**Background**

Children of 12 to 36 months like a toy that answers them. We want an interactive toy puppy: the child shakes a bone-shaped rattle, and the puppy hears it, moves, speaks and sings. Parents buy it as a mid-priced gift, so cost matters at every piece, but it must look and feel solid. We are a plastics toy maker and plan 150,000 a year.

**Goals**

- It rolls forward, turns, lies down, stands on four feet and rears.
- It rolls at 0.1 to 0.2 m/s on smooth indoor floors.
- It changes from one posture to the next in under 2 s.
- It has large keys that a toddler can press, and an off, quiet and loud setting.
- It runs on ordinary household cells that a parent can change.

**Constraints**

- In any posture, with its ears hanging, it stays within 260 mm high, 170 mm wide and 250 mm long. With cells it weighs at most 850 g, without the rattle.
- ISO 8124-1 and EN 71-1 apply. It survives drops from 1.38 m. Tail, ears, head and front paws each withstand a pull of 90 N, and the back a hand's push of 50 N.
- The rattle must not pass the rattle gauges of ISO 8124-1.
- Children will hold the wheels, push the toy along and force its body up or down. None of this may break it.
- Moving joints must not trap fingers, and cells must be out of a child's reach without a tool.
- It is used indoors and dry, and wiped clean.
- Our toolroom can keep at most three moulds with side movements for this toy. Assembly is by hand, with no adjusting or measuring on the line.

**Design reasoning**

**What the puppy has to lift, push and survive**

I allow 730 g with cells. About 0.54 kg of that swings on the hips, with its centre some 50 mm ahead of them on four feet: 0.54 × 9.81 × 0.05 = 0.265 N m. Rolling on a smooth floor takes about a tenth of the weight, 0.7 N. The hard cases come from the child: 90 N pulls, 50 N on the back, drops, and hands that work against the motors.

**Design decisions**

1. **One hinge gives three postures.** The hind legs stay on the floor as a base, and the body pitches on them about an axis 54 mm up: 47° when reared, -13° standing, -21° lying. Four separately driven legs would need more motors, and wires in the legs. Each hind foot is about 105 mm long, with a tyre under the heel and a roller under the toe 59 mm ahead. Reared, I estimate the centre of mass 10 mm ahead of the hip, between the two.

2. **Two motors, not one.** A single motor with a shifting gear could serve wheels and posture, but I need both directions of the wheel motor: forward to roll, backward to turn. A second size 130 motor at 6 V is the simpler answer.

3. **Turning without a third motor.** Backward, a ratchet frees the left axle from the drive and a toothed backstop holds it. The right wheel then swings the puppy about its left foot. With the tyres 100 mm apart, 0.13 m/s gives about 75°/s. The price is that it turns one way only, and only when reared, with most of its weight on the tyres. The backstop has five teeth, so the left wheel may roll back up to 14 mm before it holds.

4. **The wheel gearbox is the hip.** It lies across the rump, and a hind leg is screwed to each end. The body turns on 26 mm journals on those legs. The train is 3.6 × 3.6 × 5.6, then 18 to 24 teeth through an idler in each leg: 97:1. At 8,000 rpm and 1 mN m the wheels turn at 82 rpm with 0.055 N m in all, which is 3.7 N at the 30 mm tyres against the 0.7 N needed.

5. **A crank lifts the body.** A gear straight on the hip would have to reverse and be stopped at each end. A crank of 11.7 mm and a link of 42.2 mm raise and lower the body once per turn, running the same way; only from lying to standing does it reverse, because going on round would take 340° and 2.3 s. The controller then runs the posture motor backward until the standing switch has closed and opened again, and forward until it closes, so that the crank meets the switch from the same side as on the way down from rearing. Stopped at the first closing, it would run about 6° too far and leave the chest some 3° high. The lift needs 0.265 / 0.020 × 0.0117 = 0.155 N m at the crank. The 327:1 train gives 1 mN m × 327 × 0.9⁴ = 0.21 N m. Reared, the crank rests near dead centre; standing, the paws carry the chest. So I add no separate brake. Two switches on a cam report the postures.

6. **The front legs follow.** Both are keyed to one shaft, whose lever rides on a cam on the crank. The paws slide forward by up to 35° as the chest sinks, and a spring draws them back.

7. **Both motors' drives give way to a child.** Three sprung arms in the wheel drive slip at 0.1 N m. Toothed dogs under a spring of 26 to 30 N release the crank at 0.45 N m. At that moment the last posture gear carries 0.45 / 0.014 = 32 N on teeth of module 0.5 and 3.2 mm width, about 65 MPa. Acetal would be at its limit, so this pair is glass-filled nylon. Pegs in slots end the travel of hips and shoulders.

8. **Parts that a child pulls are held from inside.** Each ear turns on a 9 mm peg behind a 12 mm steel washer. The tail's neck is locked by a fork inside the shell. A pull of 90 N at the crown acts about 100 mm from the neck's heel: 9 N m, or on average a little over 200 N in each upper neck screw. A steel plate spreads that inside the neck.

9. **Cells, sound and keys.** Four AA cells lie across the belly on an arc, under a door with a hook and one captive screw. The speaker faces down through slots. The microphone sits in a rubber boot at the crown, away from the motors. Three buttons press a silicone mat with carbon pills, and a three-position slider sets off, quiet or loud.

**How the pieces are made at 150,000 a year**

- Shells, legs, gear cases and panel: moulded ABS, with outer skins about 2.2 mm thick. Nearly all open in a straight line. Only the lower shell, for journals and stop slots, and the battery door, for its hook, need slides.
- Gears, hubs and wheels: moulded acetal, with nylon for the motors' pinions and some of the gears. Four cluster gears are identical.
- Tail: blow-moulded soft PVC, hollow, with a 1.5 mm wall.
- Shafts: drawn 4 mm hexagon bar, so that the pieces pressed onto it need no keys to turn with it. Moulded hubs on the shafts run in greased plastic bores.
- Link, neck plate and contacts: stamped strip.
- Ears and rattle: welded halves with no screws in their seams.
- Bought: motors, switches, speaker, microphone, pins, clips, and 54 tapping screws of one diameter in three lengths.

**Leads that must move**

- No lead enters a leg. The wheel motor's pair rolls in a loop round the hip and is pinched in a clip on the gearbox.
- The key ribbon and microphone lead hang in service loops, so that the back can lie beside the belly while plugged in.

**Order of assembly and service**

1. Build and grease both gearboxes, and link them with the front legs on a fixture.
2. Fit contacts, speaker and main board to the belly. Lower the drive in as one unit, screw down its two feet and hook in the leg spring.
3. Fit the tail to the upper shell, then keys and panel, then the head.
4. Plug in the leads and close the body with five screws from below.
5. Screw on the inner halves of the hind legs, add wheels and gears, and close the legs.
6. Fit cells and door. A parent needs only the door screw.

**Check against the brief**

- Rolling, turning, lying, standing and rearing: met by the layout, with turning limited as in decision 3. Lying, the paws hang about 2 mm clear, and the posture relies on spring and gear friction; to be tested.
- Speed: not shown. 0.13 m/s is at the motor's rated load and 6 V; rolling takes a fifth of that load, and the diode and worn cells take voltage. The motor's curve has to show 6,200 to 12,300 rpm, for 0.1 to 0.2 m/s.
- Posture change: open. Standing to reared is 234° of crank at 147°/s, 1.6 s at 6 V. Behind the diode, on worn cells, it is slower, and under 117°/s it misses 2 s: that speed has to be worked out, and the train shortened if need be. Lying to standing is 46° backward and 26° forward, 72 / 147 = 0.5 s, plus starting and braking; whether the standing switch stops the crank in the right place after so short a run has to be tested.
- Hearing the rattle: to be tested. The puppy does not listen while a motor runs.
- Keys: about 24 mm across, but the force of their domes is not set yet and has to be measured.
- Sound settings and household cells: met, with three slider places and four AA cells.
- Size: met, about 230 mm high reared, and about 150 mm wide and 225 mm long on four feet, against 260, 170 and 250 mm.
- Mass: met, 730 g estimated against 850 g.
- Drop from 1.38 m: to be tested.
- 90 N pulls: to be tested. The front paw is the hardest case: pulled sideways 60 mm from its shoulder, it loads one screw with nearly 500 N.
- 50 N on the back: to be tested. Reared, the link may see about 160 N before the clutch slips, which is 36 MPa in its eyes.
- Held wheels and forced body: to be tested. Both clutches are sized for this, but when the toy is pushed backward the backstop holds the left wheel, and its tyre has to skid. No clutch guards that path: the load on the backstop's teeth and the left leg's gears has still to be worked out.
- Rattle gauges: met. Each end is about 46 × 38 mm, against openings of 35 × 50 mm and 42.7 mm round.
- The rest of ISO 8124-1 and EN 71-1: to be tested. Eyes, nose, tyres and labels must not come off as small parts, and speech and song, not in the model yet, must keep to the sound limits.
- Finger traps: to be tested. The thigh runs about 1.2 mm from the flank, too close to let a finger in; the other joints need a probe.
- Cells locked away: met, by the door screw.
- Dry indoor use: met. Lips cover the seams, but the body is not sealed, so it may be wiped but not washed.
- Moulds with side movements: met, two.
- No adjusting on the line: not yet met. Pegs and fixed seats set most positions, but the switch cam, shoulder lever and shoulder hubs fit their hexagons in six ways, and the front legs their square hubs in four. Each needs a mark or a one-way key, which the model lacks.
- Cost: not costed; pieces, moulds and assembly must be priced before release.

design.py (build123d, millimetres) builds the pieces and their assembly, and ends with product, the parts list, where each made piece names the folder of its shop programs. Part 1 of 4:

FILE: design.py
"""Shake & Move Puppy: a toddler's toy dog that rolls, turns, lies down and rears when it hears its rattle."""

import math
from bisect import bisect
from functools import cache
from itertools import accumulate

from build123d import *


# ---- Axes. The hind legs are the base; the body's own frame lies on the hip axis, level with its seam.
HIP_Z = 54
REARED, STANDING, LYING = 47, -13, -21  # pitch of the body's seam
SEAM = 20  # above the hip axis
SHOULDER = (63, SEAM)
LEG_X = 46  # seam of each leg, from the middle
NECK_YAW, NECK_PITCH, NECK_ROLL = 45, 20, -4  # the head looks up and to the right
HEAD_AT = (1, 107, 64.5)  # from the hip axis, standing
EAR_ANGLE, EAR_RADIUS, EAR_CONE = 56, 67.5, 10  # pivots on the head seam; the flap leans in toward the cheek
EAR_SWING = {1: 127, -1: 39}  # left and right, as they hang when it rears
TAIL_ROOT, TAIL_LEAN = (-34.5, 35), 25

# ---- Mouldings and fasteners
WALL, RIB = 2.2, 1.6
DRAFT, SLEEVE_DRAFT, SKIN_DRAFT = 0.6, 1, 1.5
SHUT_DRAFT = 4  # on the edges of windows, where the halves of a mould shut on each other
CORNER, ROOT = 0.9, 0.5  # inside radius where two walls meet, and at the root of a rib
REVEAL, LIP = 0.3, 1.5  # open line at each seam, and the lip behind it
DIRECTOR = (1.65, 0.7, 0.5)  # ridge on a lip that is welded: its middle from the outside, width and height; 0.3 of it melts
SHORT_SCREW, LONG_SCREW = 6, 10  # on the link; through the key board and the neck plate
SCREW_D, SCREW_L, PILOT, CLEAR, BOSS, WELL, TUBE, FLOOR = 2.6, 8, 2, 2.9, 5.4, 5.6, 8.6, 2
GRIP = SCREW_L - FLOOR + 0.8  # least depth of a pilot hole
PLAY, MESH_PLAY, GAP = 0.25, 0.12, 0.3  # in moulded journals, across those that keep gears in mesh, and round pieces that only pass
HEX, HEX_GRIP, JOURNAL = 4, 7, 8  # drive shafts across flats, and the hubs that carry them
GEAR_PIN, IDLER_PIN, ROLLER_PIN = (2, 18), (3, 18), (3, 16)  # ISO 2338
FILM, LABEL_DEPTH = 0.2, 0.5


def lobe(x, y, a, b, above, below=None, turn=0, n=2, blend=6, barrel=False):
    """A rounded mass on a parting plane: centre, half axes and fullness n of its outline, and on each side its (height, depth of the cap, fullness of the cap).
    blend is the width of the fillet to the masses before it; a barrel is round about x on its lower side."""
    caps = [(top, min(cap, top - LIP), m) for top, cap, m in ((*cap, 2)[:3] for cap in (above, below or above))]
    return x, y, a, b, math.cos(math.radians(turn)), math.sin(math.radians(turn)), n, blend, barrel, caps


# ---- Head: x to the puppy's left, y up, z out of the face
SKULL = [
    lobe(0, 3, 59, 58, (38, 38, 2.5), (49, 49, 2.1), n=2.1),
    lobe(0, -17, 64, 25, (24, 24, 2.2), (40, 40), n=2.5, blend=30),  # jaw
    *[lobe(s * 32, -28, 28, 21, (36, 28, 2.2), (10, 10), blend=14) for s in (1, -1)],  # cheeks
    lobe(0, -25.5, 26, 16, (50, 14, 2.3), (10, 10), n=2.2, blend=9),  # muzzle
    lobe(0, -41, 18, 11, (41, 12), (10, 10), blend=4),  # chin
]
LOCKS = [(-3, 53, 25, 10, 0, 5), (-20, 47, 10, 11, 0, 5), (12, 45, 11, 12, -20, 4), (-7, 34, 14, 10, 0, 4), (-1, 48, 13, 8, -15, 7)]  # forelock: x, y, a, b, turn, rise
EYE_X, EYE_Y, EYE_SEAT, EYE = 24, -8, 28, lobe(0, 0, 8, 8.5, (10, 4))
BROW = [(22, 9), (30, 9), (35, 1)]
SMILE, SMILE_DEPTH, SMILE_W, DIMPLE = (0, -20, 27.5, 21.5), 1.6, 4.5, (28, -26, 5, 8, 25)  # the crease under the muzzle: x, y, a, b; it ends in a dimple on each cheek
NOSE_Y, NOSE_SEAT, NOSE = -23, 43, lobe(0, 0, 12.5, 8, (12, 7, 2.2), n=2.2)
TONGUE_Y, TONGUE_SEAT, TONGUE = -43, 33, lobe(0, 0, 9.5, 4, (9, 4))
INSERT_WALL = 1.5  # eyes, nose and tongue
HEAD_SCREWS = [(s * x, y) for x, y in ((28, 36), (47, -20)) for s in (1, -1)]
HEAD_MEET = 14  # where tubes and bosses meet
CROWN, PORT_D, PORT_HOLE = 61.4, 8.4, 3.4
MIC_D, MIC_H, BOOT_D, BOOT_SEAT, BOOT_TOP = 6, 2.7, 11, 53.5, 58.2
NECK_AT, NECK_W, NECK_TOP = (9.5, 67.3, 54.1), 24, 7
NECK_SCREWS, NECK_HEEL = [(s * 5.8, y) for y in (0.5, -9) for s in (1, -1)], (5, -14.5)
NECK_WIRE, NECK_WIRE_AT, NECK_PLATE = 5, (0, -4.2), (18.4, 16.2, 1, 4)  # the hole passes the microphone's plug; the plate's width, height, thickness and corners
NECK_PLATE_HOLE = NECK_WIRE + 2  # wider, so that the lead bears on plastic
NECK_BLUNT = 1.2  # taken off the pointed edges that upright windows leave in the neck's slanted wall

# ---- Ear: on its pivot, y toward the root
EAR = [
    lobe(0, -33, 25, 26, (10.5, 10, 2.2), (7, 5.5, 2), n=2.3),
    lobe(0, -17, 18, 20, (6, 6, 2.2), (7, 5.5, 2), blend=12),
    lobe(0, -1, 13.5, 15, (5, 5, 2.2), (7, 5.5, 2), blend=12),
]
EAR_FLAT, EAR_BACK, EAR_LABEL = 9, 4, (0, -35, 17.5, 12)  # label: x, y, a, b
LABEL_PIP, LABEL_PIP_X = 2.6, 4  # a pip at the edge of the recess takes only its own label
EAR_PEG, EAR_COLLAR, EAR_PAD, EAR_WASHER = 9, 17, 2, (3.2, 12, 1)

# ---- Body: x across, y forward, heights from the hip axis, but those of the trunk's masses from the seam
TRUNK = [
    lobe(0, 25, 51.5, 56, (33, 33, 2.5), (21, 21, 2.6), n=2.4),
    lobe(0, -2, 51, 35, (27, 27, 2.3), (14, 14, 2.4), n=2.3, blend=12),  # haunches
    lobe(0, 60, 41, 17, (14, 14), n=3),  # chest
    lobe(0, 0, 43, 41.5, (15, 15), (62.5, 41.5), n=6, blend=10, barrel=True),  # rump
    lobe(0, 24, 32, 55, (14, 14), (61, 55), n=16, blend=8, barrel=True),  # belly
]
FLANK_X, THIGH_NOTCH, THIGH_ARCH, SHOULDER_ARCH, SHOULDER_X = 39.8, 34, 31.7, 18.8, 38
BODY_SCREWS = [(33.6, -33.4), (-33.6, -33.4), (43, 39.5), (-43, 39.5), (21, 74)]
BODY_MEET, BODY_TIES = 16, [(0, 5, -5), (1, 5, -5), (2, 7, 0), (3, 7, 0), (4, 0, 7)]  # webs to the wall: screw, outward, forward
WELL_MOUTHS, MOUTH_W = [(0, -8, -65), (1, -8, -115), (4, 7, 90)], 6.4  # wells in a steep skin open while their wall is still whole: screw, height, direction
LIP_END = -32.6  # the rump's lip ends square, before the flank cuts it to a point
HUB_IN, HUB_JOURNAL, HUB_COLLAR, HUB_KEY = 29.6, 11, 13.2, 7.6  # shoulder hubs
STOP_R, STOP_D = 12, 7  # a peg on each front leg, in a slot of the body
THRUST_R = 14  # a ring on each front leg bears on the body when the paw is pulled aside
THRUST_RIBS, THRUST_RIB_W = [(9.5, 12), (13.2, 7.5)], 2  # ribs of the chest back it when the paw is pushed inward: ahead of the shoulder axis, and depth below it
SPRING_ARM, SPRING_AIM, SPRING_X, SPRING_POST, SPRING_PEG = 9.5, 215, 33.2, (19, 20), 2.4  # the front legs' spring: its arm on the left hub, and its post in the belly
WIRE_COMBS = [(-35.6, 6, 24.5), (-30.5, 51, 33.5), (32.5, 4, 23.8)]
SADDLE, PANEL_RISE, PANEL_GAP = (10, 49, 36.5, 2.55), 2.2, 0.15  # back panel: y, a, b, fullness; and its height above the back
COLLAR = (36, 31, 27, 3.5)  # the raised hem on it
HEM_RISE, FIELD_RISE, RELIEF, RELIEF_LINE = 2.2, 0.6, 0.3, 0.8  # above the panel: the hem, the field inside it, and the stave on that
STAVE_X, STAVE_Y, STAVE_PITCH, STAVE_SAG = 23.5, 25.5, 4, (3.6, 2.4, 1.2, 0.6, 0.3)  # its lines sag more toward the hem
STAVE_BORDER = (16.5, 8.5)  # rear edge and corners
NOTES, NOTE_D, NOTE_STEM = [(-19.2, 32.6), (-10.7, 34)], 5.4, (1.8, 8)  # two quavers on a beam
TRAY_HALF = [(17, -23), (33, -18.5), (39.5, -10), (43, 10), (43, 27), (37.4, 36), (31.9, 36), (31.9, 16)]  # the sunken floor under the panel
TRAY_Z, PCB, MAT, PILL = 33, 1.6, 0.8, (3.5, 0.5)
TRAY_ROOM, TRAY_WALL = 0.5, 1.8  # its wall stands off so far, and the key board lies inside the radius at its foot
HUMP_ROOT = (0.7, 42)  # the radius where that wall meets the back squarely, and the height above which it does
PANEL_SCREWS = [(0, 11.5), (17, -19), (-17, -19.5), (35, 32.6), (-35, 32.6)]
BUTTON_X, BUTTON_Y, ROUND_D, SQUARE_W, SQUARE_TURN, SQUARE_CORNER = 23.5, -2, 24.4, 22, -27, 5
TRIANGLE_Y, TRIANGLE_R, TRIANGLE_CORNER, LENS_PITCH = -9.5, 10.2, 3.5, 2.4
SIDE_R, SQUARE_BULGE, TRIANGLE_BULGE, KEY_RIM = 45, 0.4, 0.6, (1.7, 0.7)  # their sides bulge; the width and height of the rim round each button
BUTTON_PROUD, BUTTON_WALL, BUTTON_FOOT, BUTTON_FLANGE, BUTTON_TRAVEL, KEY_TOP = 3.5, 1.5, 36.6, 1.2, 1.2, 38.4
LUG_W, GUIDE_D, GUIDE_OUT, GUIDE_FOOT = 4, 1.6, 0.8, 35.6  # a peg on each side of its lugs keeps the round button from turning
SLIDER_X, SLIDER_Y, SLIDER_TRAVEL, KNOB_D = 37.4, 17.5, 4, 8
MARK_AT, MARK_PITCH, MARK_R = (42.2, 15.3), 4.2, 1.9  # the balls whose caps mark the slider's places
SWITCH, SWITCH_LEVER, SWITCH_LUG = (4.4, 12.7, 4), 1.5, 6.3  # slide switch
RIBBON_AT, RIBBON_PITCH, RIBBON_CORES = (-20, 12.5), 1.5, 8
BAY_CENTRE, BAY_R, CELL_PITCH, CELL_D, CELL_L, BAY_X, BAY_TOP, BAY_WALL = (24, 15), 44.8, 19.3, 14.3, 50.3, 27, 5, 1.8  # four LR6 (AA) cells on an arc
DOOR_REAR, DOOR_FRONT, DOOR_SCREW, DOOR_BOSS = 4, -20, (0, 10.3), (8.4, 2.6)  # its front is an angle
HOOK_W, HOOK_LEDGE, HOOK_REACH, DOOR_GAP, DOOR_SWING = 16, 2, 1.1, 0.5, 26  # the door's front hooks over a ledge
INSERT, DOOR_WASHER = 4, (3, 5.5, 0.5)
CELL_STOPS, STOP_W, STOP_PROUD = [(-3.5, 4.4), (-3, 4.2), (-4, 3.4), (3.5, 3.6)], 2.4, {1: 2.95, -1: 1.8}  # from each cell's axis; off the wall at its plus and its minus end
STRIP, BEND_R, LEAF_L, LEAF_W, CONTACT_TAB, TAB_L = 0.2, 0.8, 7.9, 4, 3, 3  # contacts
TAB_SLOT = (CONTACT_TAB + 0.2, 1)  # in the bay's roof, along the side wall and off it
SPEAKER_AT, SPEAKER_Z, SPEAKER_D, SPEAKER_H, STRAP_X = (12.5, -6), -31.5, 29, 5, 19.5
MAIN_BOARD, MAIN_AT = (55, 32), (-35.8, 3)
PLUGS = {"posture motor": (-21.3, 1), "wheel motor": (-14, 1), "limits": (-6.2, 1), "ribbon": (11.5, 1), "microphone": (21.5, 1), "battery": (-21.3, -1), "speaker": (1.5, -1)}  # along its top or bottom edge

# ---- Tail: from its root, y toward the ball
TAIL = [lobe(0, 39, 19.5, 19.5, (20.5, 20.5)), lobe(0, 24, 14, 24, (18, 18), (9, 9), blend=14), lobe(0, 0, 8.8, 24, (7.4, 7.4), blend=9)]
TAIL_WALL, TAIL_SUNK, TAIL_POCKET = 1.5, 6.5, (22, 17.6)  # its seat
TAIL_NECK, TAIL_FLATS, TAIL_GROOVE, TAIL_STUB = 14, 11.4, 1.3, 6  # the groove's depth
TAIL_CLIP, TAIL_BARB = (18.4, 15.8, 1.8), 0.3  # a fork that snaps into the groove, inside the body

# ---- Hind leg: x forward, y up from the floor, z outward
HIND_LEG = [
    lobe(0, HIP_Z, 30.5, 30.5, (17, 17, 4), (11, 11, 2.5)),  # thigh
    lobe(5, 22, 29, 28, (19, 19, 4), (9, 9), n=3, blend=8),
    lobe(-1, 6, 28, 24, (19, 19, 3.6), (10, 10, 2.5), n=2.8),  # heel
    lobe(-19, 10, 10, 17, (5, 5), (19, 19, 2.3), blend=8),  # inner heel, under the rump
    lobe(30.5, 10, 41, 21, (19, 19, 3), (10, 10, 3), n=2.5, blend=8),  # foot
    lobe(62, 11, 12.5, 14, (8, 8, 2.4), (6, 6, 2.4), n=2.3, blend=3),  # middle toe
]
SOLE, THIGH_FACE, SCOOP = 1.5, -5, 43.5
THIGH_FLAT, THIGH_LEAN, THIGH_LABEL = 15.5, 4, (0, 59, 23, 15.5, -8)
HIND_SCREWS = [(-24, 11, 3), (39, 11, 3), (0, 70, 4)]  # x, y and where the bosses meet; the third lies under the label
SPIGOT_D, SPIGOT_X, SPIGOT_SCREWS, SPIGOT_KEY = 26, 36, 8.6, 0.8  # the hip journal
HIP_STOP_R, HIP_STOP_AIM, HIP_STOP_D = 21.5, 198, 8  # a peg on each thigh, in a slot of the flank, ends the hip's travel
WHEEL_AT, TYRE_D, RIM_D, TYRE_W = (-2, 15), 30, 25, 7
LEG_MODULE, HIP_TEETH, IDLER_TEETH, WHEEL_TEETH, LEG_GEAR_Z, LEG_GEAR_W = 0.8, 18, 30, 24, 8.3, 3.3
ROLLER_D, ROLLER_W, TOE_ROLLER = 14, 8, (57, 7, 2)

# ---- Front leg: on the shoulder axis, standing
FRONT_LEG = [
    lobe(0, 0, 17, 17, (12.5, 12.5, 2), (6, 6, 3)),
    lobe(14, -19, 33, 17, (11.5, 11.5, 2), (6, 6, 2.6), turn=-50, n=2.3, blend=10),
    lobe(41, -44, 24, 17, (20, 20, 2.4), (21, 21, 2.4), n=2.4, blend=9),  # paw
    lobe(57, -42, 14, 15, (8, 8, 2.4), n=2.3, blend=3),  # middle toe
]
FRONT_SCREWS, PAW_ROLLER_X = [(52, -46, -2), (14, -21, -1)], 38

# ---- Gearboxes: x forward, y up, z to the right, from the left face of the motor plate
MODULE, PINION, WHEEL, OUTPUT, SHIFT, BACKLASH = 0.5, 10, 36, 56, 0.3, 0.1
WHEEL_W, CLUSTER_TEETH_L, CLUSTER_L, LAST_CLUSTER_L, CLUSTER_HUB, STAGE, END_PLAY = 2.5, 6, 6.8, 7.2, 3.4, 3.5, 0.2
CASE_WALL, PLATE, EAR_D, DOWEL_D = 1.8, 2, 7.8, 5.3
MOTOR, MOTOR_NOSE, MOTOR_TAIL, MOTOR_SHAFT, TAG_L, MOTOR_TAGS = (20.1, 15.1, 25), 6.15, 10, 2, 3.2, [(5.2, -5.5), (-5.2, -5.5)]  # size 130 (FA-130 outline)
CRANK_AT, HIP_ARM, HIP_ARM_AIM, OVER_REAR, OVER_LYING = (43, 17), 20, 100, 2, 2
HIP_ENDS = (LYING - OVER_LYING - 0.5, REARED + OVER_REAR + 0.5)  # the pitches at the hip's stops: within the play of the link at its dead centres
BOXES = {  # the output gear is so wide, and stands so far clear of the cluster gears
    "wheel": dict(aim=110, left=-23.4, ears=[(3, 20), (220, 20), (290, 20)], stages=2, pinion=10, wide=4.3, clear=0.4),
    "posture": dict(aim=96, left=-15.9, ears=[(240, 20), (292, 20), (116, 30.8)], stages=3, pinion=8, wide=3.2, clear=1.5),
}
CAM_BASE, CAM_NOSE, CAM_REACH, CAM_W, CRANK_W, LINK_W, LEVER_HUB, LEVER_L = 4, 3.5, 11.9, 4, 3.5, 1.5, 6.8, 25
LINK_PIN, LINK_EYE, LINK_WASHER, SHAFT_CLIP, CLIP_LAND = 5.2, 8.4, (2.7, 8, 0.8), (3.2, 7, 0.6), 0.8
DOG_R, DOG_H, DOGS, SLEEVE_W, SLEEVE_D, SPRING_D = (4, 6.5), 1, 5, 2.5, 7, 9.6
DOG_FORM = {"wheel": (-2.45, 0.15, 1.05, 1.15), "backstop": (-1.15, -1.05, -0.15, 2.45)}  # foot, crest, crest, foot: two ratchets of opposite hand
OVERLOAD_ARC, OVERLOAD_FLANK = 34, 0.6  # the overload dogs: their angle at half height, and the run of a flank
SLIP_ARMS, SLIP_R, SLIP_ARC, SLIP_SPOKE, SLIP_W, SLIP_WEB = 3, (8.1, 9.7), 85, 14, 2.3, 1.8  # sprung arms of the wheel drive's slip clutch
SLIP_STEM = JOURNAL - 0.05  # at its end; the draft takes up the rest in the motor plate
SLIP_NOSE = [(10.6, -12.4), (11.4, -1), (11.4, 1.5), (SLIP_R[1], 4)]  # radius, angle
SLIP_NOTCH, SLIP_NOTCHES = [(10.8, -11.5), (11.5, -1.5), (11.5, 2), (10.8, 3)], 18
SWITCH_R, SWITCH_PRESS, SWITCH_AIM, SWITCH_LEADS, MICRO = 7.6, 1, 30, 11.4, (4.8, 8.6, 3)
RUN_ON = 20  # the crank turns so far past the end of the switch cam's lobe, while the switch opens and the motor brakes
PLUG_WINDOW, LEAD_CLIP = (10.2, -30, 6.4), (14.6, 205, 4.2)  # radius, angle, and width or height
FOOT_Y, FOOT_Z, FOOT_X, FOOT_W = 68, 9, 12, 15  # a foot on each half of the posture gearbox
CRADLE_XS, CRADLE_Y, CRADLE_TOP = (-14, 19), (28.8, 58), 6  # the ribs of both shells that it lies between
NEST_R, NEST_ARC, NEST_X, NEST_Y, NEST_TOP = (11.2, 13), 135, 33.5, 10.6, -7.6  # a shoe on each hub of the wheel gearbox lies on two ribs of the belly until the hind legs carry it

# ---- Rattle
KNUCKLE = (29, 8.5)  # its ends are too big for the rattle gauges of ISO 8124-1 (35 x 50, and 42.7 round)
BONE = [lobe(0, 0, 35, 18, (17, 17, 2.4), n=4), *[lobe(s * KNUCKLE[0], t * KNUCKLE[1], 14, 14.5, (19.5, 19.5, 2.6), blend=6) for s in (1, -1) for t in (1, -1)]]
BONE_AT, BEAD_D, BEADS = (8, 235), 5, 6


# ---- Sculpted skins
def ease(t):
    t = min(max(t, 0), 1)
    return t * t * (3 - 2 * t)


def rounded_max(a, b, blend):
    return max(a, b) + max(1 - abs(a - b) / blend, 0) ** 3 * blend / 6


def oval(x, y, cx, cy, a, b, turn=0, n=2):
    """1 on the oval's outline, 0 at its centre."""
    c, s = math.cos(math.radians(turn)), math.sin(math.radians(turn))
    return (abs(((x - cx) * c + (y - cy) * s) / a) ** n + abs(((y - cy) * c - (x - cx) * s) / b) ** n) ** (1 / n)


def sculpt(lobes, side, trims=(), lift=None):
    """The blended lobes on one side of their parting plane, with draft: gives the distance outside them at x, y and height h.
    trims: (distance, blend) of what is shaved off; lift: the relief at x, y."""
    rows = [(*row[:8], row[8] and side < 0, *row[9][side < 0]) for row in lobes]
    slope = math.tan(math.radians(SKIN_DRAFT))

    def outside(x, y, h):
        rise, gap = h - lift(x, y) * ease(h / 12) if lift else h, None
        for cx, cy, a, b, c, s, n, blend, barrel, top, cap, m in rows:
            u, v, w = abs((x - cx) * c + (y - cy) * s) / a + 1e-9, abs((y - cy) * c - (x - cx) * s) / b + 1e-9, max(rise - top + cap, 0) / cap + 1e-9
            if barrel:
                u, w, a, cap, n, m = w, u, cap, a, m, n
            r = (u**n + v**n) ** (1 / n)
            q = (r**m + w**m) ** (1 / m)
            d = (q - 1) / math.hypot((r / q) ** (m - 1) * math.hypot((u / r) ** (n - 1) / a, (v / r) ** (n - 1) / b), (w / q) ** (m - 1) / cap)
            gap = d if gap is None or d < gap - blend else gap if d > gap + blend else -rounded_max(-gap, -d, blend)
        for trim, blend in trims:
            gap = rounded_max(gap, trim(x, y, h), blend)
        return gap + slope * h

    return outside


def crossing(distance, start=0.0):
    """Walks out from inside to where the distance is nil."""
    low = start
    while distance(low + 2) < 0:
        low += 2
    high = low + 2
    for _ in range(16):
        middle = (low + high) / 2
        low, high = (middle, high) if distance(middle) < 0 else (low, middle)
    return low


def height(form, x, y, inset=0.0):
    return crossing(lambda h: form(x, y, h) + inset)


def spaced(line, count, weight, lead=0.0):
    """count + 1 places along a line of points, closer where it turns and, by lead, where it starts."""
    ways = [math.atan2(b[1] - a[1], b[0] - a[0]) for a, b in zip(line, line[1:])]
    turns = [0, *(abs((b - a + math.pi) % math.tau - math.pi) for a, b in zip(ways, ways[1:])), 0]
    for _ in range(12):
        turns = [(a + 2 * b + c) / 4 for a, b, c in zip([turns[0], *turns], turns, [*turns[1:], turns[-1]])]
    run = [0, *accumulate(math.dist(a, b) * (1 + lead * 0.85**k) + weight * turn for k, (a, b, turn) in enumerate(zip(line, line[1:], turns)))]
    spots = [(min(bisect(run, s := run[-1] * k / count), len(run) - 1) - 1, s) for k in range(count + 1)]
    return [tuple(p + (q - p) * (s - run[i]) / (run[i + 1] - run[i]) for p, q in zip(line[i], line[i + 1])) for i, s in spots]


@cache
def rim(form, centre, inset, count, h=0.0):
    """Angle and radius of points round a form's outline."""
    radius = lambda t, start=0.0: crossing(lambda r: form(centre[0] + r * math.cos(t), centre[1] + r * math.sin(t), h) + inset, start)
    line = [((r := radius(t)) * math.cos(t), r * math.sin(t)) for t in (math.tau * (k / 300 - 0.25) for k in range(301))]
    return [(t := math.atan2(y, x), radius(t, math.hypot(x, y) - 4)) for x, y in spaced(line, count, 6)[:-1]]


def loop(points, shear=0.0, arcs=1):
    """A smooth ring through the points, in so many arcs. Its ends meet at a fifth of a degree, so that a loft keeps its rings in step."""
    p, ends = [Vector(*point) for point in points] * 2, [k * len(points) // arcs for k in range(arcs + 1)]
    ways = [(p[k + 1] - p[k - 1]) * (2 / 3) - (p[k + 2] - p[k - 2]) / 12 for k in ends]
    ways[0] = ways[0].rotate(Axis((0, 0, 0), (0, -shear, 1)), 0.2)
    return Wire([Edge.make_spline(p[a : b + 1], ways[k : k + 2], parameters=list(range(b - a + 1)), scale=False) for k, (a, b) in enumerate(zip(ends, ends[1:]))])


@cache
def skin(form, centre, side, inset=0.0, start=0.0, grid=(64, 24), level=0.0, shear=0.0):
    """The solid under a form, lofted through rings from its rim at height start to its crown. inset gives the room inside a wall.
    grid: points on a ring, rings, and for a large skin the gores that it is lofted in."""
    columns, top = [], height(form, *centre, inset)
    shallow = side < 0 and top < 25
    place = lambda x, y, h: (x, y, level + shear * y + side * h)
    for t, r in rim(form, centre, inset, grid[0], start):
        across = lambda r, h: form(centre[0] + r * math.cos(t), centre[1] + r * math.sin(t), h) + inset
        line, step = [(r, start)], min(1.0, r / 20)
        while (r := line[-1][0]) > 1.5 * step:
            h = line[-1][1]
            d = across(r, h)
            dr, dh = (across(r + 0.01, h) - d) * 100, (across(r, h + 0.01) - d) * 100
            size = math.hypot(dr, dh)
            r, h = r - step * dh / size, h + step * dr / size
            d = across(r, h) / size**2
            line.append((r - d * dr, h - d * dh))
        for k in range(1, len(line)):  # no undercut
            line[k] = min(line[k][0], line[k - 1][0] - 0.02 * (line[k][1] - line[k - 1][1])), line[k][1]
        columns.append([place(centre[0] + r * math.cos(t), centre[1] + r * math.sin(t), h) for r, h in spaced([*line, (0, top)], grid[1], 5, 3 * shallow)[:-1]])
    return Solid.make_loft([*(loop(ring, shear, *grid[2:]) for ring in zip(*columns)), Vertex(*place(*centre, top))])


def outline(form, centre, inset, z, shear=0.0, count=96):
    return Face(loop([(centre[0] + r * math.cos(t), y := centre[1] + r * math.sin(t), z + shear * y) for t, r in rim(form, centre, inset, count)], shear))


def half(form, centre, side, grid, lipped, inner=(), bosses=(), bulge=None, level=0.0, shear=0.0, welded=False, draft=DRAFT, wall=WALL - 0.05, coved=()):
    """A half shell with a lip, or with the rebate for one. inner: the ribs and the backs of recesses that stand in its room;
    bosses: (place, z of the tip, diameter); bulge: the outside and the room of something that grows from it;
    welded: the seam is shut, and the lip carries an energy director; coved: walls that run into the skin, the radius there, and the z beyond which they have it."""
    foot, rise = REVEAL * (lipped and not welded), LIP * lipped
    ring = lambda inset, h: outline(form, centre, inset, level + side * h, shear, grid[0])
    with BuildPart() as room:
        add(skin(form, centre, side, wall, -1 - rise, grid, level, shear))
        if bulge:
            add(bulge[1])
        if coved:
            walls, radius, beyond = coved
            add(walls, mode=Mode.SUBTRACT)
            fillet([edge for edge in room.edges(Select.NEW) if side * (edge @ 0.5).Z > side * beyond], radius)
        features = [feature & block(-99, 99, -99, 99, level + side * foot, level + side * 99) if lipped else feature for feature in inner]
        if features := [*features, *(peg(at, tip, level + side * 70, d, draft) for at, tip, d in bosses)]:
            add(merged(features), mode=Mode.SUBTRACT)
    with BuildPart() as shell:
        add(skin(form, centre, side, 0, foot, grid, level, shear))
        if bulge:
            add(bulge[0])
        if lipped:
            add(Solid.extrude(ring(WALL / 2 + 0.04, foot), (0, 0, -side * (foot + LIP))))
            if welded:
                middle, width, high = DIRECTOR
                flank = lambda s: Solid.make_loft([ring(middle + s * w, -LIP - h).outer_wire() for w, h in ((width / 2, 0), (0.03, high))], ruled=True)
                add(flank(-1) - flank(1))
        else:
            rebate = Face(ring(WALL / 2 - 0.08, -1).outer_wire(), [ring(WALL + 0.9, -1).outer_wire()])
            add(Solid.extrude(rebate, (0, 0, side * (LIP + 1.2))), mode=Mode.SUBTRACT)
        add(room.part, mode=Mode.SUBTRACT)
        if tips := [peg(at, tip, level - side * rise, d, draft) for at, tip, d in bosses if side * (tip - level) < -rise]:
            add(tips)
    return shell.part


# ---- Plain features
def merged(features):
    """Features that overlap, joined into one tool."""
    return (features[0].fuse(*features[1:]) if features[1:] else features[0]).solids()


def polar(r, angle, centre=(0, 0)):
    return centre[0] + r * math.cos(math.radians(angle)), centre[1] + r * math.sin(math.radians(angle))


def aim(a, b):
    return math.degrees(math.atan2(b[1] - a[1], b[0] - a[0]))


def rod(at, z0, z1, d):
    return Solid.make_cylinder(d / 2, abs(z1 - z0), Plane((*at, min(z0, z1))))


def peg(at, z0, z1, d, draft=DRAFT):
    """A drafted boss or counterbore: d across at z0, growing toward z1."""
    return Solid.make_cone(d / 2, d / 2 + abs(z1 - z0) * math.tan(math.radians(draft)), abs(z1 - z0), Plane((*at, z0), x_dir=(1, 0, 0), z_dir=(0, 0, z1 - z0)))


def bore(at, mouth, bottom, d):
    """A deep hole that narrows from its mouth, so that its pin draws."""
    return peg(at, mouth, bottom, d, -DRAFT)


def pin_seat(at, bottom, mouth, d, grip=2.8):
    """Straight where it grips the pin, and drafted beyond."""
    neck = bottom + math.copysign(grip, mouth - bottom)
    return rod(at, bottom, neck, d).fuse(peg(at, neck, mouth, d))


def tie(a, b, z0, z1, width):
    """A web from a boss to the wall beside it."""
    return drafted(lambda g: hull([(*a, width / 2), (*b, width / 2)], g), z0, z1)


def polygon(points, z=0.0):
    return Face(Wire.make_polygon([(*p, z) for p in points]))


def wall_block(x0, x1, y0, y1, z0, z1, draft=DRAFT):
    """A drafted rib or pocket: that size at z0, growing toward z1."""
    (x0, x1), (y0, y1), e = sorted((x0, x1)), sorted((y0, y1)), abs(z1 - z0) * math.tan(math.radians(draft))
    return Solid.make_loft([Wire.make_polygon([(x0 - g, y0 - g, z), (x1 + g, y0 - g, z), (x1 + g, y1 + g, z), (x0 - g, y1 + g, z)]) for g, z in ((0, z0), (e, z1))], ruled=True)


def block(x0, x1, y0, y1, z0, z1):
    return Solid.make_box(abs(x1 - x0), abs(y1 - y0), abs(z1 - z0), Plane((min(x0, x1), min(y0, y1), min(z0, z1))))


def prism(face, z0, z1):
    return Solid.extrude(Pos(0, 0, z0) * face, (0, 0, z1 - z0))


def drafted(shape, z0, z1, grow=0.0, draft=DRAFT):
    """An outline shape(grow), drawn from z0 and growing toward z1."""
    wires = [(Pos(0, 0, z) * shape(g)).outer_wire() for z, g in ((z0, grow), (z1, grow + abs(z1 - z0) * math.tan(math.radians(draft))))]
    return Solid.make_loft(wires, ruled=True)


def level_edges(shape, z):
    return shape.edges().filter_by_position(Axis.Z, z - 0.01, z + 0.01)


def blunt(solid, z, radius):
    """The solid with its edges at that height rounded."""
    return solid.fillet(radius, level_edges(solid, z))


def cove(radius):
    """What fills a square inside corner at the origin, between x and y, and reaches a little into both walls."""
    return (Pos(radius / 2 - 0.25, radius / 2 - 0.25) * Face.make_rect(radius + 0.5, radius + 0.5) - hull([(radius, radius, radius)])).face()


def wraps(circles):
    """Where a belt runs onto each circle, and how far round it."""
    if len(circles) == 1:
        return [(0, 360)]
    normals = [aim(a, b) - math.degrees(math.acos((a[2] - b[2]) / math.dist(a[:2], b[:2]))) for a, b in zip(circles, [*circles[1:], circles[0]])]
    return [(before, (after - before) % 360) for before, after in zip([normals[-1], *normals], normals)]


def hull(circles, grow=0.0):
    """The belt round circles (x, y, r), listed counterclockwise."""
    circles, edges = [(x, y, r + grow) for x, y, r in circles], []
    if len(circles) == 1:
        return Face(Wire([Edge.make_circle(circles[0][2], Plane(circles[0][:2]))]))
    for a, b, (start, wrap) in zip(circles, [*circles[1:], circles[0]], wraps(circles)):
        edges.append(Edge.make_three_point_arc(*(polar(a[2], start + wrap * k / 2, a) for k in range(3))))
        edges.append(Edge.make_line(polar(a[2], start + wrap, a), polar(b[2], start + wrap, b)))
    return Face(Wire(edges))


def sector(inner, outer, start, end):
    """Part of a ring, between two angles."""
    arcs = [Edge.make_three_point_arc(*(polar(r, angle) for angle in (start, (start + end) / 2, end))) for r in (inner, outer)]
    return Face(Wire([*arcs, *(Edge.make_line(polar(inner, angle), polar(outer, angle)) for angle in (start, end))]))


def ellipse(x, y, a, b, turn=0):
    edge = Edge.make_ellipse(max(a, b), min(a, b))
    return Face(Wire([edge.rotate(Axis.Z, turn + 90 * (b > a)).translate((x, y, 0))]))


def hexagon(z0, z1, flats=HEX):
    return prism(polygon([polar(flats / math.sqrt(3), 60 * k) for k in range(6)]), z0, z1)


def socket(mouth, bottom, flats=HEX - 0.04):
    """A hexagon hole with a lead-in at its mouth; as usual, it is pressed on."""
    way = math.copysign(1, bottom - mouth)
    return hexagon(mouth, bottom, flats).fuse(peg((0, 0), mouth, mouth + way * 0.6, flats + 0.9, -42))


def turned(profile):
    """A solid of revolution about z from (radius, z) points."""
    return Solid.revolve(Face(Wire.make_polygon([(r, 0, z) for r, z in profile])), 360, Axis.Z)


def counterbore(at, meet, way, reach=70):
    """Clearance hole and well for a screw that travels along way and leaves its piece at meet."""
    return [rod(at, meet + way, meet - way * (FLOOR + 1), CLEAR), peg(at, meet - way * FLOOR, meet - way * reach, WELL)]


def other_hand(piece):
    with BuildPart() as part:
        add(piece)
        mirror(about=Plane.XY, mode=Mode.REPLACE)
    return part.part


def gear(module, teeth, shift=0.0):
    """Involute teeth of 20 degrees, the first on the x axis."""
    pitch, pressure = module * teeth / 2, math.radians(20)
    base, tip, root = pitch * math.cos(pressure), pitch + module * (1 + shift), pitch - module * (1.25 - shift)
    involute = lambda a: math.tan(a) - a
    thick = module * (math.pi / 2 + 2 * shift * math.tan(pressure)) - BACKLASH * module / MODULE / 2
    half = lambda r: math.degrees(thick / 2 / pitch + involute(pressure) - involute(math.acos(min(base / r, 1))))
    foot, edges = max(base, root), []
    flank = [(r, half(r)) for r in (foot, (foot + tip) / 2, tip)]
    for k in range(teeth):
        a, b = 360 * k / teeth, 360 * (k + 1) / teeth
        edges += [Edge.make_three_point_arc(*(polar(r, a + s * w) for r, w in flank)) for s in (1, -1)]
        edges += [Edge.make_line(polar(tip, a - half(tip)), polar(tip, a + half(tip))), Edge.make_line(polar(root, a + half(foot)), polar(root, b - half(foot)))]
        edges += [Edge.make_line(polar(root, a + s * half(foot)), polar(foot, a + s * half(foot))) for s in (1, -1) if foot > root]
    return Face(Wire(edges))


def meshed(phase, teeth, at, other_teeth, other_at):
    """How the other gear must stand to mesh with one that stands at phase."""
    line = aim(at, other_at)
    return line + 180 + (180 - teeth * (phase - line)) / other_teeth


def meeting(a, ra, b, rb, hand=1):
    """The point ra from a and rb from b."""
    d = math.dist(a, b)
    return polar(ra, aim(a, b) + hand * math.degrees(math.acos((ra * ra + d * d - rb * rb) / (2 * ra * d))), a)


# ---- Frames
SIDE = Location(Plane.YZ)
BODY = Pos(0, 0, HIP_Z) * Rot(REARED, 0, 0)
HEAD_ON_BODY = Rot(-STANDING, 0, 0) * Pos(*HEAD_AT) * Rot(0, 0, 180 - NECK_YAW) * Rot(90 - NECK_PITCH, 0, 0) * Rot(0, 0, NECK_ROLL)
HEAD = BODY * HEAD_ON_BODY
GAZE = Plane(HEAD_ON_BODY).z_dir
NECK = Location(Plane(NECK_AT, x_dir=Vector(0, 0, 1).cross(GAZE), z_dir=GAZE))
NECK_IN_HEAD = HEAD_ON_BODY.inverse() * NECK
TAIL_SEAT = Pos(0, *TAIL_ROOT) * Rot(TAIL_LEAN, 0, 0) * Pos(0, 0, -TAIL_SUNK)
EAR_AXIS = {s: Rot(0, 0, s * (EAR_ANGLE - 90)) * Rot(-90, 0, 0) for s in (1, -1)}
CROWN_AXIS = Rot(-90, 0, 0)
EAR_SHEAR = math.tan(math.radians(EAR_CONE))
HEAD_CENTRE, BODY_CENTRE, EAR_CENTRE, HIND_CENTRE, FRONT_CENTRE = (0, -6), (0, 18), (0, -26), (8, 21), (33, -40)
SHOULDER_HEIGHT = HIP_Z + polar(math.hypot(*SHOULDER), aim((0, 0), SHOULDER) + STANDING)[1]
PAW_ROLLER = (PAW_ROLLER_X, ROLLER_D / 2 - SHOULDER_HEIGHT, 0)

# ---- Forms
BACK_FORM = sculpt(TRUNK, 1)
BELLY_FORM = sculpt(TRUNK, -1)
HEAD_AXES = [tuple(v) for v in (HEAD_ON_BODY.position, Plane(HEAD_ON_BODY).x_dir, Plane(HEAD_ON_BODY).y_dir, GAZE)]


def nape(x, y, h):
    """The back of the head gives way to the shoulders and the panel."""
    px, py, pz = (o + x * a + y * b - h * c for o, a, b, c in zip(*HEAD_AXES))
    return 1.8 + 3 * ease((57 - py) / 9) - BACK_FORM(px, py, pz - SEAM)


def forelock(x, y):
    return sum((rise * ease((1.1 - oval(x, y, *lock)) / 0.55)) ** 4 for *lock, rise in LOCKS) ** 0.25 if y > 20 else 0


def smile(x, y):
    crease = ease(1 - abs(oval(x, y, *SMILE) - 1) * SMILE[3] / SMILE_W) * ease((SMILE[1] - y) / 8) * ease((abs(x) - TONGUE[2]) / 5)
    return SMILE_DEPTH * (crease**3 + ease(1.3 - oval(abs(x), y, *DIMPLE)) ** 3) ** (1 / 3) if y < 0 else 0


def panel_form(x, y, h):
    """The back panel's top: it thins toward its edge and carries the raised hem of the collar."""
    edge, hem = oval(x, y, 0, *SADDLE[:3], n=SADDLE[3]), oval(x, y, 0, *COLLAR[:3], n=COLLAR[3])
    return BACK_FORM(x, y, h) - PANEL_RISE + 0.9 * ease((edge - 0.9) / 0.1) - HEM_RISE * ease((1.03 - hem) / 0.13) + (HEM_RISE - FIELD_RISE) * ease((0.88 - hem) / 0.09)


FACE_FORM, HEAD_BACK_FORM = sculpt(SKULL, 1, lift=lambda x, y: forelock(x, y) - smile(x, y)), sculpt(SKULL, -1, [(nape, 4)])
EAR_FORM = {1: sculpt(EAR, 1, [(lambda x, y, h: h - EAR_FLAT, 2)]), -1: sculpt(EAR, -1, [(lambda x, y, h: h - EAR_BACK, 4.5)])}
HIND_FORM = {s: sculpt(HIND_LEG, s, [(lambda x, y, h: SOLE - y, 5), (lambda x, y, h: h - THIGH_FLAT - 0.4 + (y - THIGH_LABEL[1]) * math.tan(math.radians(THIGH_LEAN)), 2)][: 1 + (s > 0)]) for s in (1, -1)}
FRONT_FORM = {s: sculpt(FRONT_LEG, s, [(lambda x, y, h: SOLE - SHOULDER_HEIGHT - y, 5)]) for s in (1, -1)}
TAIL_FORM = {s: sculpt(TAIL, s) for s in (1, -1)}
BONE_FORM = sculpt(BONE, 1)


def pilot(form, at, tip, side, level=0.0):
    """A boss's hole, cored down to the wall."""
    return bore(at, tip, level + side * max(height(form, *at, WALL), side * (tip - level) + GRIP), PILOT + 0.05)


# ---- Head
INSERTS = {"eye": (EYE, EYE_SEAT, [(EYE_X, EYE_Y), (-EYE_X, EYE_Y)]), "nose": (NOSE, NOSE_SEAT, [(0, NOSE_Y)]), "tongue": (TONGUE, TONGUE_SEAT, [(0, TONGUE_Y)])}
INSERT_FORM = {name: sculpt([shape], 1) for name, (shape, *_) in INSERTS.items()}
EAR_OUT = crossing(lambda r: FACE_FORM(*polar(r, EAR_ANGLE), 0))
EAR_IN = EAR_OUT - WALL - EAR_PAD


def insert_seat(name, at, z0, z1, grow):
    return drafted(lambda g: Pos(*at) * outline(INSERT_FORM[name], (0, 0), -g, 0, count=32), z0, z1, grow)


def seam_holes(side):
    """Half of each lies in either head shell: the ear pivots and the microphone port."""
    holes = [*((EAR_AXIS[s], EAR_IN - 1, EAR_OUT + 2, EAR_PEG + 2 * PLAY) for s in (1, -1)), (CROWN_AXIS, BOOT_TOP - 1, CROWN + 2, PORT_D)]
    return [axis * rod((0, 0), z0, z1, d).fuse(block(-d / 2, d / 2, 0, side * d / 2, z0, z1)) for axis, z0, z1, d in holes]


def seam_ribs(side):
    """Pads round the ear pivots, and the cradle under the microphone boot."""
    pads = [Rot(0, 0, s * (EAR_ANGLE - 90)) * wall_block(-7.5, 7.5, EAR_IN, EAR_OUT - 0.6, -side * 2, side * 40) for s in (1, -1)]
    return [*pads, *(wall_block(s * 3, s * (3 + RIB), BOOT_SEAT - 3, BOOT_SEAT, -side * 2, side * 45) for s in (1, -1))]


def brow(s):
    """A ridge that tapers into the skin at both ends."""
    arc = Edge.make_three_point_arc(*((s * x, y, height(FACE_FORM, s * x, y) - 0.7) for x, y in BROW))
    return Solid.make_loft([Wire([Edge.make_ellipse(1.7 * size, 1.6 * size, Plane(arc @ (k / 8), x_dir=(arc % (k / 8)).cross(Vector(0, 0, 1)), z_dir=arc % (k / 8)))]) for k, size in enumerate((0.25, 0.8, 0.95, 1, 1, 1, 0.95, 0.8, 0.25))])


def make_face_shell():
    seats = [(name, at, seat) for name, (_, seat, places) in INSERTS.items() for at in places]
    backs = [insert_seat(name, at, seat - FLOOR, 70, 1.8) for name, at, seat in seats]
    with BuildPart() as part:
        add(half(FACE_FORM, HEAD_CENTRE, 1, (120, 42), False, [*backs, *seam_ribs(1)], [(at, HEAD_MEET, BOSS) for at in HEAD_SCREWS]))
        add([brow(s) for s in (1, -1)])
        recesses = [insert_seat(name, at, seat, 70, 0.15).fuse(rod(at, seat - FLOOR - 1, seat + 1, CLEAR)) for name, at, seat in seats]
        add([*recesses, *seam_holes(1), *(pilot(FACE_FORM, at, HEAD_MEET, 1) for at in HEAD_SCREWS)], mode=Mode.SUBTRACT)
    return part.part


def neck_section(grow):
    """The neck's U, seen along the gaze; it widens downward for draft."""
    x, top = NECK_W / 2 - 4, NECK_TOP - 4
    return hull([(x, top, 4), (-x, top, 4), (-x - 1.2, -45, 4), (x + 1.2, -45, 4)], grow)


def neck_pad(inset):
    """The flat under the head that the neck screws draw onto the tower; its heel takes a nod."""
    return NECK_IN_HEAD * drafted(lambda g: hull([(*at, 2.55) for at in (NECK_SCREWS[0], NECK_SCREWS[1], NECK_SCREWS[3], NECK_HEEL, NECK_SCREWS[2])], g), inset, 9 + inset, -inset, 2)


def make_rear_head_shell():
    *screws, wire = (tuple((NECK_IN_HEAD * Pos(*at)).position)[:2] for at in (*NECK_SCREWS, NECK_WIRE_AT))
    floor, socket_back = NECK_IN_HEAD.position.Z, NECK_IN_HEAD * blunt(drafted(neck_section, FLOOR, -45, GAP + FLOOR), FLOOR, CORNER + FLOOR)
    walls = [socket_back, *(peg(at, HEAD_MEET, -70, TUBE) for at in HEAD_SCREWS)]
    with BuildPart() as part:
        add(half(HEAD_BACK_FORM, HEAD_CENTRE, -1, (80, 28, 5), True, seam_ribs(-1), bulge=(neck_pad(0), neck_pad(FLOOR)), coved=(walls, CORNER, 0)))
        add([peg(at, HEAD_MEET, LIP, TUBE) for at in HEAD_SCREWS])
        add([peg(at, floor + GRIP + 1, floor + 1, BOSS) for at in screws])
        fillet([edge for edge in part.edges(Select.NEW) if edge.is_closed], ROOT)
        holes = [*(bore(at, floor, floor + GRIP + 1, PILOT + 0.05) for at in screws), rod(wire, floor - 1, floor + FLOOR + 1, NECK_WIRE), *seam_holes(-1)]
        add(merged([NECK_IN_HEAD * blunt(drafted(neck_section, 0, -45, GAP), 0, CORNER), *holes, *(hole for at in HEAD_SCREWS for hole in counterbore(at, HEAD_MEET, 1))]), mode=Mode.SUBTRACT)
    return part.part


def face_insert(name):
    form = INSERT_FORM[name]
    with BuildPart() as room:
        add(skin(form, (0, 0), 1, INSERT_WALL, -1, (32, 18)))
        add(wall_block(-BOSS / 2, BOSS / 2, -20, 20, -2, 20) if name == "tongue" else peg((0, 0), -2, 20, BOSS), mode=Mode.SUBTRACT)
    with BuildPart() as part:
        add(skin(form, (0, 0), 1, grid=(32, 18)))
        add(room.part, mode=Mode.SUBTRACT)
        add(bore((0, 0), 0, height(form, 0, 0, INSERT_WALL), PILOT + 0.05), mode=Mode.SUBTRACT)
    return part.part


def make_eye():
    return face_insert("eye")


def make_nose():
    return face_insert("nose")


def make_tongue():
    return face_insert("tongue")


def make_microphone_boot():
    step, top, grip = BOOT_TOP - BOOT_SEAT, CROWN - BOOT_SEAT, 0.94 * MIC_D / 2
    with BuildPart() as part:
        with BuildSketch(Plane.XZ):
            Polygon((grip, 0), (BOOT_D / 2, 0), (BOOT_D / 2 - 0.05, step), (PORT_D / 2, step), (PORT_D / 2 - 0.05, top), (PORT_HOLE / 2, top), (PORT_HOLE / 2 - 0.1, MIC_H), (grip, MIC_H), align=None)
        revolve(axis=Axis.Z)
        fillet(part.edges().group_by(Axis.Z)[-1], 0.5)
    return part.part


def make_microphone():
    with BuildPart() as part:
        Cylinder(MIC_D / 2, MIC_H, align=(Align.CENTER, Align.CENTER, Align.MIN))
    return part.part


# ---- Ears: two welded halves on a peg; left (1) and right (-1) differ only in the label's pip
EAR_LABEL_AT = Pos(0, EAR_LABEL[1], EAR_FLAT - 0.25 - LABEL_DEPTH + EAR_SHEAR * EAR_LABEL[1]) * Rot(EAR_CONE, 0, 0)
EAR_TILT = Rot(EAR_CONE, 0, 0)
EAR_PEG_END = EAR_IN - PLAY - EAR_RADIUS


def label_pip(s, grow=0.0):
    return hull([(LABEL_PIP_X, s * EAR_LABEL[3], LABEL_PIP / 2)], grow)


@cache
def ear_blank():
    return half(EAR_FORM[1], EAR_CENTRE, 1, (48, 24), False, shear=EAR_SHEAR)


def ear(s):
    with BuildPart() as part:
        add(ear_blank())
        add(EAR_LABEL_AT * prism((ellipse(0, 0, EAR_LABEL[2] + GAP, EAR_LABEL[3] + GAP) - label_pip(s)).face(), 0, 3), mode=Mode.SUBTRACT)
    return part.part


def make_left_ear():
    return ear(1)


def make_right_ear():
    return ear(-1)


def make_ear_back():
    collar = EAR_OUT + PLAY - EAR_RADIUS
    with BuildPart() as part:
        add(half(EAR_FORM[-1], EAR_CENTRE, -1, (48, 36), True, shear=EAR_SHEAR, welded=True))
        add([peg((0, 0), collar, 0, EAR_COLLAR) - EAR_TILT * block(-9, 9, -9, 9, 1 - EAR_BACK, 9), peg((0, 0), EAR_PEG_END, collar, EAR_PEG)])
        add(bore((0, 0), EAR_PEG_END, EAR_PEG_END + SCREW_L - EAR_WASHER[2] + 0.7, PILOT + 0.05), mode=Mode.SUBTRACT)
    return part.part


def label(a, b, notches=()):
    with BuildPart() as part:
        with BuildSketch():
            Ellipse(a, b)
            for notch in notches:
                add(notch, mode=Mode.SUBTRACT)
        extrude(amount=FILM)
    return part.part


def make_left_ear_label():
    return label(*EAR_LABEL[2:4], [label_pip(1, GAP)])


def make_right_ear_label():
    return label(*EAR_LABEL[2:4], [label_pip(-1, GAP)])


def make_thigh_label():
    return label(*THIGH_LABEL[2:4])


# ---- Tail, from its seat
def tail_blob(inset):
    """Lofted through rings across the stalk and the ball."""
    def outside(x, y, h):
        return TAIL_FORM[1 if h > 0 else -1](x, y, abs(h)) + inset

    start, tip = inset - TAIL_SUNK, crossing(lambda y: outside(0, y, 0), 30)
    stations = [start + (tip - start) * math.sin(math.pi / 2 * k / 24) for k in range(24)]
    rings = [[(x, -h, y + TAIL_SUNK) for x, h in (polar(crossing(lambda r: outside(r * c, y, r * s)), aim((0, 0), (c, s))) for c, s in (polar(1, 15 * k) for k in range(24)))] for y in stations]
    return Solid.make_loft([*(loop(ring[::-1]) for ring in rings), Vertex(0, 0, tip + TAIL_SUNK)])


def tail_section(inset):
    """The neck; its flats keep the tail from turning."""
    return (hull([(0, 0, TAIL_NECK / 2)], -inset) & Face.make_rect(2 * TAIL_NECK, TAIL_FLATS - 2 * inset)).face()


def tail_neck(length):
    with BuildPart() as neck:
        add(prism(tail_section(0), -length, 0))
        add(prism((tail_section(-1) - tail_section(TAIL_GROOVE)).face(), -FLOOR - TAIL_CLIP[2] - 0.06, -FLOOR), mode=Mode.SUBTRACT)
    return neck.part


def make_tail():
    """The wall follows the neck's groove."""
    low, high = -FLOOR - TAIL_CLIP[2], -FLOOR
    throat = [(-TAIL_STUB, 0), (low - TAIL_WALL, 0), (low - 0.6, TAIL_GROOVE), (high + 0.5, TAIL_GROOVE), (high + TAIL_WALL, 0), (0.6, 0), (TAIL_WALL + 0.1, -0.8)]
    with BuildPart() as part:
        add(tail_blob(0))
        add(tail_blob(TAIL_WALL), mode=Mode.SUBTRACT)
        add(tail_neck(TAIL_STUB))
        add(Solid.make_loft([(Pos(0, 0, z) * tail_section(TAIL_WALL + inward)).outer_wire() for z, inward in throat], ruled=True), mode=Mode.SUBTRACT)
    return part.part

def make_tail_clip():
    long, wide, thick = TAIL_CLIP
    mouth, tip = TAIL_FLATS / 2 - TAIL_GROOVE - TAIL_BARB, TAIL_NECK / 2 + 0.5
    with BuildPart() as part:
        with BuildSketch():
            with Locations((tip - long + wide / 2, 0)):
                Circle(wide / 2)
                Rectangle(long - wide / 2, wide, align=(Align.MIN, Align.CENTER))
            add(tail_section(TAIL_GROOVE - 0.05), mode=Mode.SUBTRACT)
            Polygon((0, -mouth), (tip - 2.5, -mouth), (tip, -mouth - 1), (tip, mouth + 1), (tip - 2.5, mouth), (0, mouth), align=None, mode=Mode.SUBTRACT)
        extrude(amount=thick)
    return part.part


# ---- Back: buttons, panel and upper shell
TRAY = [*TRAY_HALF, *((-x, y) for x, y in TRAY_HALF[::-1])]
KEY_AT = {"round": (BUTTON_X, BUTTON_Y), "square": (-BUTTON_X, BUTTON_Y), "triangle": (0, TRIANGLE_Y)}


def cushion(at, sides, reach, corner, bulge, turn):
    """The circles of a polygon with round corners and bulging sides."""
    behind = reach * math.cos(math.pi / sides) + corner + bulge - SIDE_R
    return [(*polar(behind if k % 2 else reach, turn + 180 * k / sides, at), SIDE_R if k % 2 else corner) for k in range(2 * sides)]


KEYS = {
    "round": [(*KEY_AT["round"], ROUND_D / 2)],
    "square": cushion(KEY_AT["square"], 4, (SQUARE_W / 2 - SQUARE_CORNER) * math.sqrt(2), SQUARE_CORNER, SQUARE_BULGE, SQUARE_TURN + 45),
    "triangle": cushion(KEY_AT["triangle"], 3, TRIANGLE_R, TRIANGLE_CORNER, TRIANGLE_BULGE, 90),
}
LUGS = {"round": (60, 285), "square": (SQUARE_TURN + 90, SQUARE_TURN + 270), "triangle": (90, 270)}
SLOT = [(SLIDER_X, SLIDER_Y + y, KNOB_D / 2) for y in (0, SLIDER_TRAVEL)]
SWITCH_AT = (SLIDER_X, SLIDER_Y + SLIDER_TRAVEL / 2)
BOARD_TOP = TRAY_Z + PCB
SLIDER_FOOT = BOARD_TOP + SWITCH[2] + 0.2


def tray_corners(grow):
    def corner(a, b, c):
        n0, n1 = aim(a, b) - 90, aim(b, c) - 90
        turn = (n1 - n0 + 180) % 360 - 180
        return polar(grow / math.cos(math.radians(turn / 2)), n0 + turn / 2, b)

    return [corner(*three) for three in zip([TRAY[-1], *TRAY], TRAY, [*TRAY[1:], TRAY[0]])]


def tray_outline(grow):
    return polygon(tray_corners(grow))


def tray_walls(wall):
    """The tray's room, or with a wall its back. Foot and square corners have the inside radius on one face, and one wall more on the other."""
    def section(grow):
        face = tray_outline(TRAY_ROOM + wall + grow)
        for (x, y), at in zip(TRAY, tray_corners(TRAY_ROOM + wall + grow)):
            if abs(x) == TRAY_HALF[-1][0]:  # beside the hump, where the back juts into the tray
                radius = CORNER + TRAY_WALL - wall - grow if y == TRAY_HALF[-1][1] else CORNER + 0.3 + wall + grow
                face = face.fillet_2d(radius, [face.vertices().sort_by_distance((*at, 0))[0]])
        return face

    floor = TRAY_Z - FLOOR * bool(wall)
    return blunt(drafted(section, floor, 58 + wall), floor, CORNER + wall)


def key_edge(name):
    """The distance outside a button's outline."""
    arcs = [(circle[:2], circle[2], start + wrap / 2, wrap / 2) for circle, (start, wrap) in zip(KEYS[name], wraps(KEYS[name]))]
    return lambda *p: max(polar(math.dist(at, p), max(abs((aim(at, p) - middle + 180) % 360 - 180) - reach, 0))[0] - r for at, r, middle, reach in arcs)


@cache
def key_form(name):
    """A button: its outline stands up to a cushion that follows the back."""
    edge = key_edge(name)

    def form(x, y, h):
        crown = BACK_FORM(x, y, BUTTON_FOOT - SEAM + h) - BUTTON_PROUD - 0.8 + math.dist((x, y), KEY_AT[name]) ** 2 / 150
        return rounded_max(edge(x, y) + h * math.tan(math.radians(1)), crown, 3.5)

    return form


def lugs(name):
    """Where they cross the button's outline; under each a post stops the stroke on the board."""
    form, at = key_form(name), KEY_AT[name]
    return [Pos(*polar(crossing(lambda r: form(*polar(r, angle, at), 0)), angle, at)) * Rot(0, 0, angle) for angle in LUGS[name]]


def button(name):
    form, at = key_form(name), KEY_AT[name]
    with BuildPart() as room:
        add(skin(form, at, 1, BUTTON_WALL, -1, (60, 24), BUTTON_FOOT))
        add(peg(at, KEY_TOP, 70, 3), mode=Mode.SUBTRACT)  # plunger
        if name == "triangle":  # the dotted lens
            dots = [(at[0] + LENS_PITCH * (i + j / 2), at[1] + LENS_PITCH * j * math.sqrt(0.75)) for i in range(-5, 6) for j in range(-5, 6)]
            dots = [p for p in dots if form(*p, 0) < -BUTTON_WALL - 1.5 and math.dist(p, at) > 3]
            add([Solid.make_sphere(1, Plane((*p, BUTTON_FOOT + height(form, *p, BUTTON_WALL - 0.45)))) for p in dots], mode=Mode.SUBTRACT)
    with BuildPart() as part:
        add(skin(form, at, 1, grid=(60, 24), level=BUTTON_FOOT))
        with Locations(*lugs(name)):
            add([block(-3, BUTTON_FLANGE, -LUG_W / 2, LUG_W / 2, BUTTON_FOOT, BUTTON_FOOT + BUTTON_FLANGE), rod((0, 0), BOARD_TOP + BUTTON_TRAVEL, BUTTON_FOOT, 2)])
        add(room.part, mode=Mode.SUBTRACT)
    return part.part


def make_round_button():
    return button("round")


def make_square_button():
    return button("square")


def make_triangle_button():
    return button("triangle")


def make_slider():
    """A knob on a plate that shuts the slot; it forks over the switch's lever."""
    top = SEAM + height(panel_form, SLIDER_X - 1, SLIDER_Y) + 2.2 - SLIDER_FOOT
    with BuildPart() as part:
        with BuildSketch():
            SlotCenterToCenter(2 * SLIDER_TRAVEL - 1, KNOB_D + 1.2, rotation=90)
        extrude(amount=BUTTON_FLANGE)
        add(peg((0, 0), BUTTON_FLANGE, top, KNOB_D, -DRAFT))
        fillet(part.edges().group_by(Axis.Z)[-1], 2)
        add(block(-9, 9, -0.5, 0.5, top - 0.4, top + 1), mode=Mode.SUBTRACT)  # thumb groove
        add(wall_block(-1.3, 1.3, -SWITCH_LEVER / 2 - 0.03, SWITCH_LEVER / 2 + 0.03, top - 2.5, -1, 0.5), mode=Mode.SUBTRACT)
    return part.part


def saddle():
    """The cone that trims the panel square to the back."""
    apex, ring = Vector(0, SADDLE[0], SEAM - 10), []
    for k in range(48):
        c, s = polar(1, 7.5 * k + 90)
        x, y = (size * math.copysign(abs(t) ** (2 / SADDLE[3]), t) for size, t in zip(SADDLE[1:3], (c, s)))
        ray = Vector(x, y + SADDLE[0], SEAM + height(BACK_FORM, x, y + SADDLE[0], -1.4)) - apex
        ring.append(ray / ray.Z)
    quarter = lambda k, rise: Edge.make_spline([apex + ring[j % 48] * rise for j in range(12 * k, 12 * k + 13)], [ring[j + 1] - ring[j - 1] for j in (12 * k, (12 * k + 12) % 48)])
    return Solid.make_loft([Wire([quarter(k, rise) for k in range(4)]) for rise in (5, 55)], ruled=True)


def panel_top():
    return skin(panel_form, (0, -1), 1, 0, 4, (108, 54), SEAM)


def key_rim(name):
    """A low cushion on the panel, of which the button's window leaves a rounded rim."""
    edge, (wide, high) = key_edge(name), KEY_RIM

    def form(x, y, h):
        return rounded_max(edge(x, y) - wide + h * math.tan(math.radians(1)), BACK_FORM(x, y, BUTTON_FOOT - SEAM + h) - PANEL_RISE - high, 2)

    return skin(form, KEY_AT[name], 1, grid=(60, 24), level=BUTTON_FOOT)


def panel_relief():
    """The stave with its border and notes."""
    (rear, corner), (stem, tall), w = STAVE_BORDER, NOTE_STEM, RELIEF_LINE / 2
    front = STAVE_Y + (len(STAVE_SAG) - 1) * STAVE_PITCH + 1
    with BuildSketch() as stave:
        with Locations((0, front)):
            for grow, mode in ((w, Mode.ADD), (-w, Mode.SUBTRACT)):
                RectangleRounded(2 * (STAVE_X + grow), 2 * (front - rear + grow), corner + grow, mode=mode)
            Rectangle(99, 99, align=(Align.CENTER, Align.MIN), mode=Mode.SUBTRACT)
        for k, sag in enumerate(STAVE_SAG):
            with BuildLine():
                arcs = [ThreePointArc((-STAVE_X, y), (0, y - sag), (STAVE_X, y)) for y in (STAVE_Y + k * STAVE_PITCH + s * w for s in (1, -1))]
                for end in (0, 1):
                    Line(arcs[0] @ end, arcs[1] @ end)
            make_face()
        with Locations(*NOTES):
            Circle(NOTE_D / 2)
            with Locations((0.4, tall / 2)):
                Rectangle(stem, tall)
        add(hull([(x + 0.6, y + tall - 0.5, 1.2) for x, y in NOTES]))
    field = lambda rise: skin(BACK_FORM, BODY_CENTRE, 1, -PANEL_RISE - FIELD_RISE - rise, 15, (32, 12), SEAM)
    return (prism(stave.face(), SEAM + 16, 70) & field(RELIEF)) - field(-1)


def slider_marks():
    """A pip beside each of the slider's three places."""
    places = [(MARK_AT[0], MARK_AT[1] + k * MARK_PITCH) for k in range(3)]
    return [Solid.make_sphere(MARK_R, Plane((*at, SEAM + height(panel_form, *at, MARK_R - RELIEF)), z_dir=(-1, 0, 1))) for at in places]
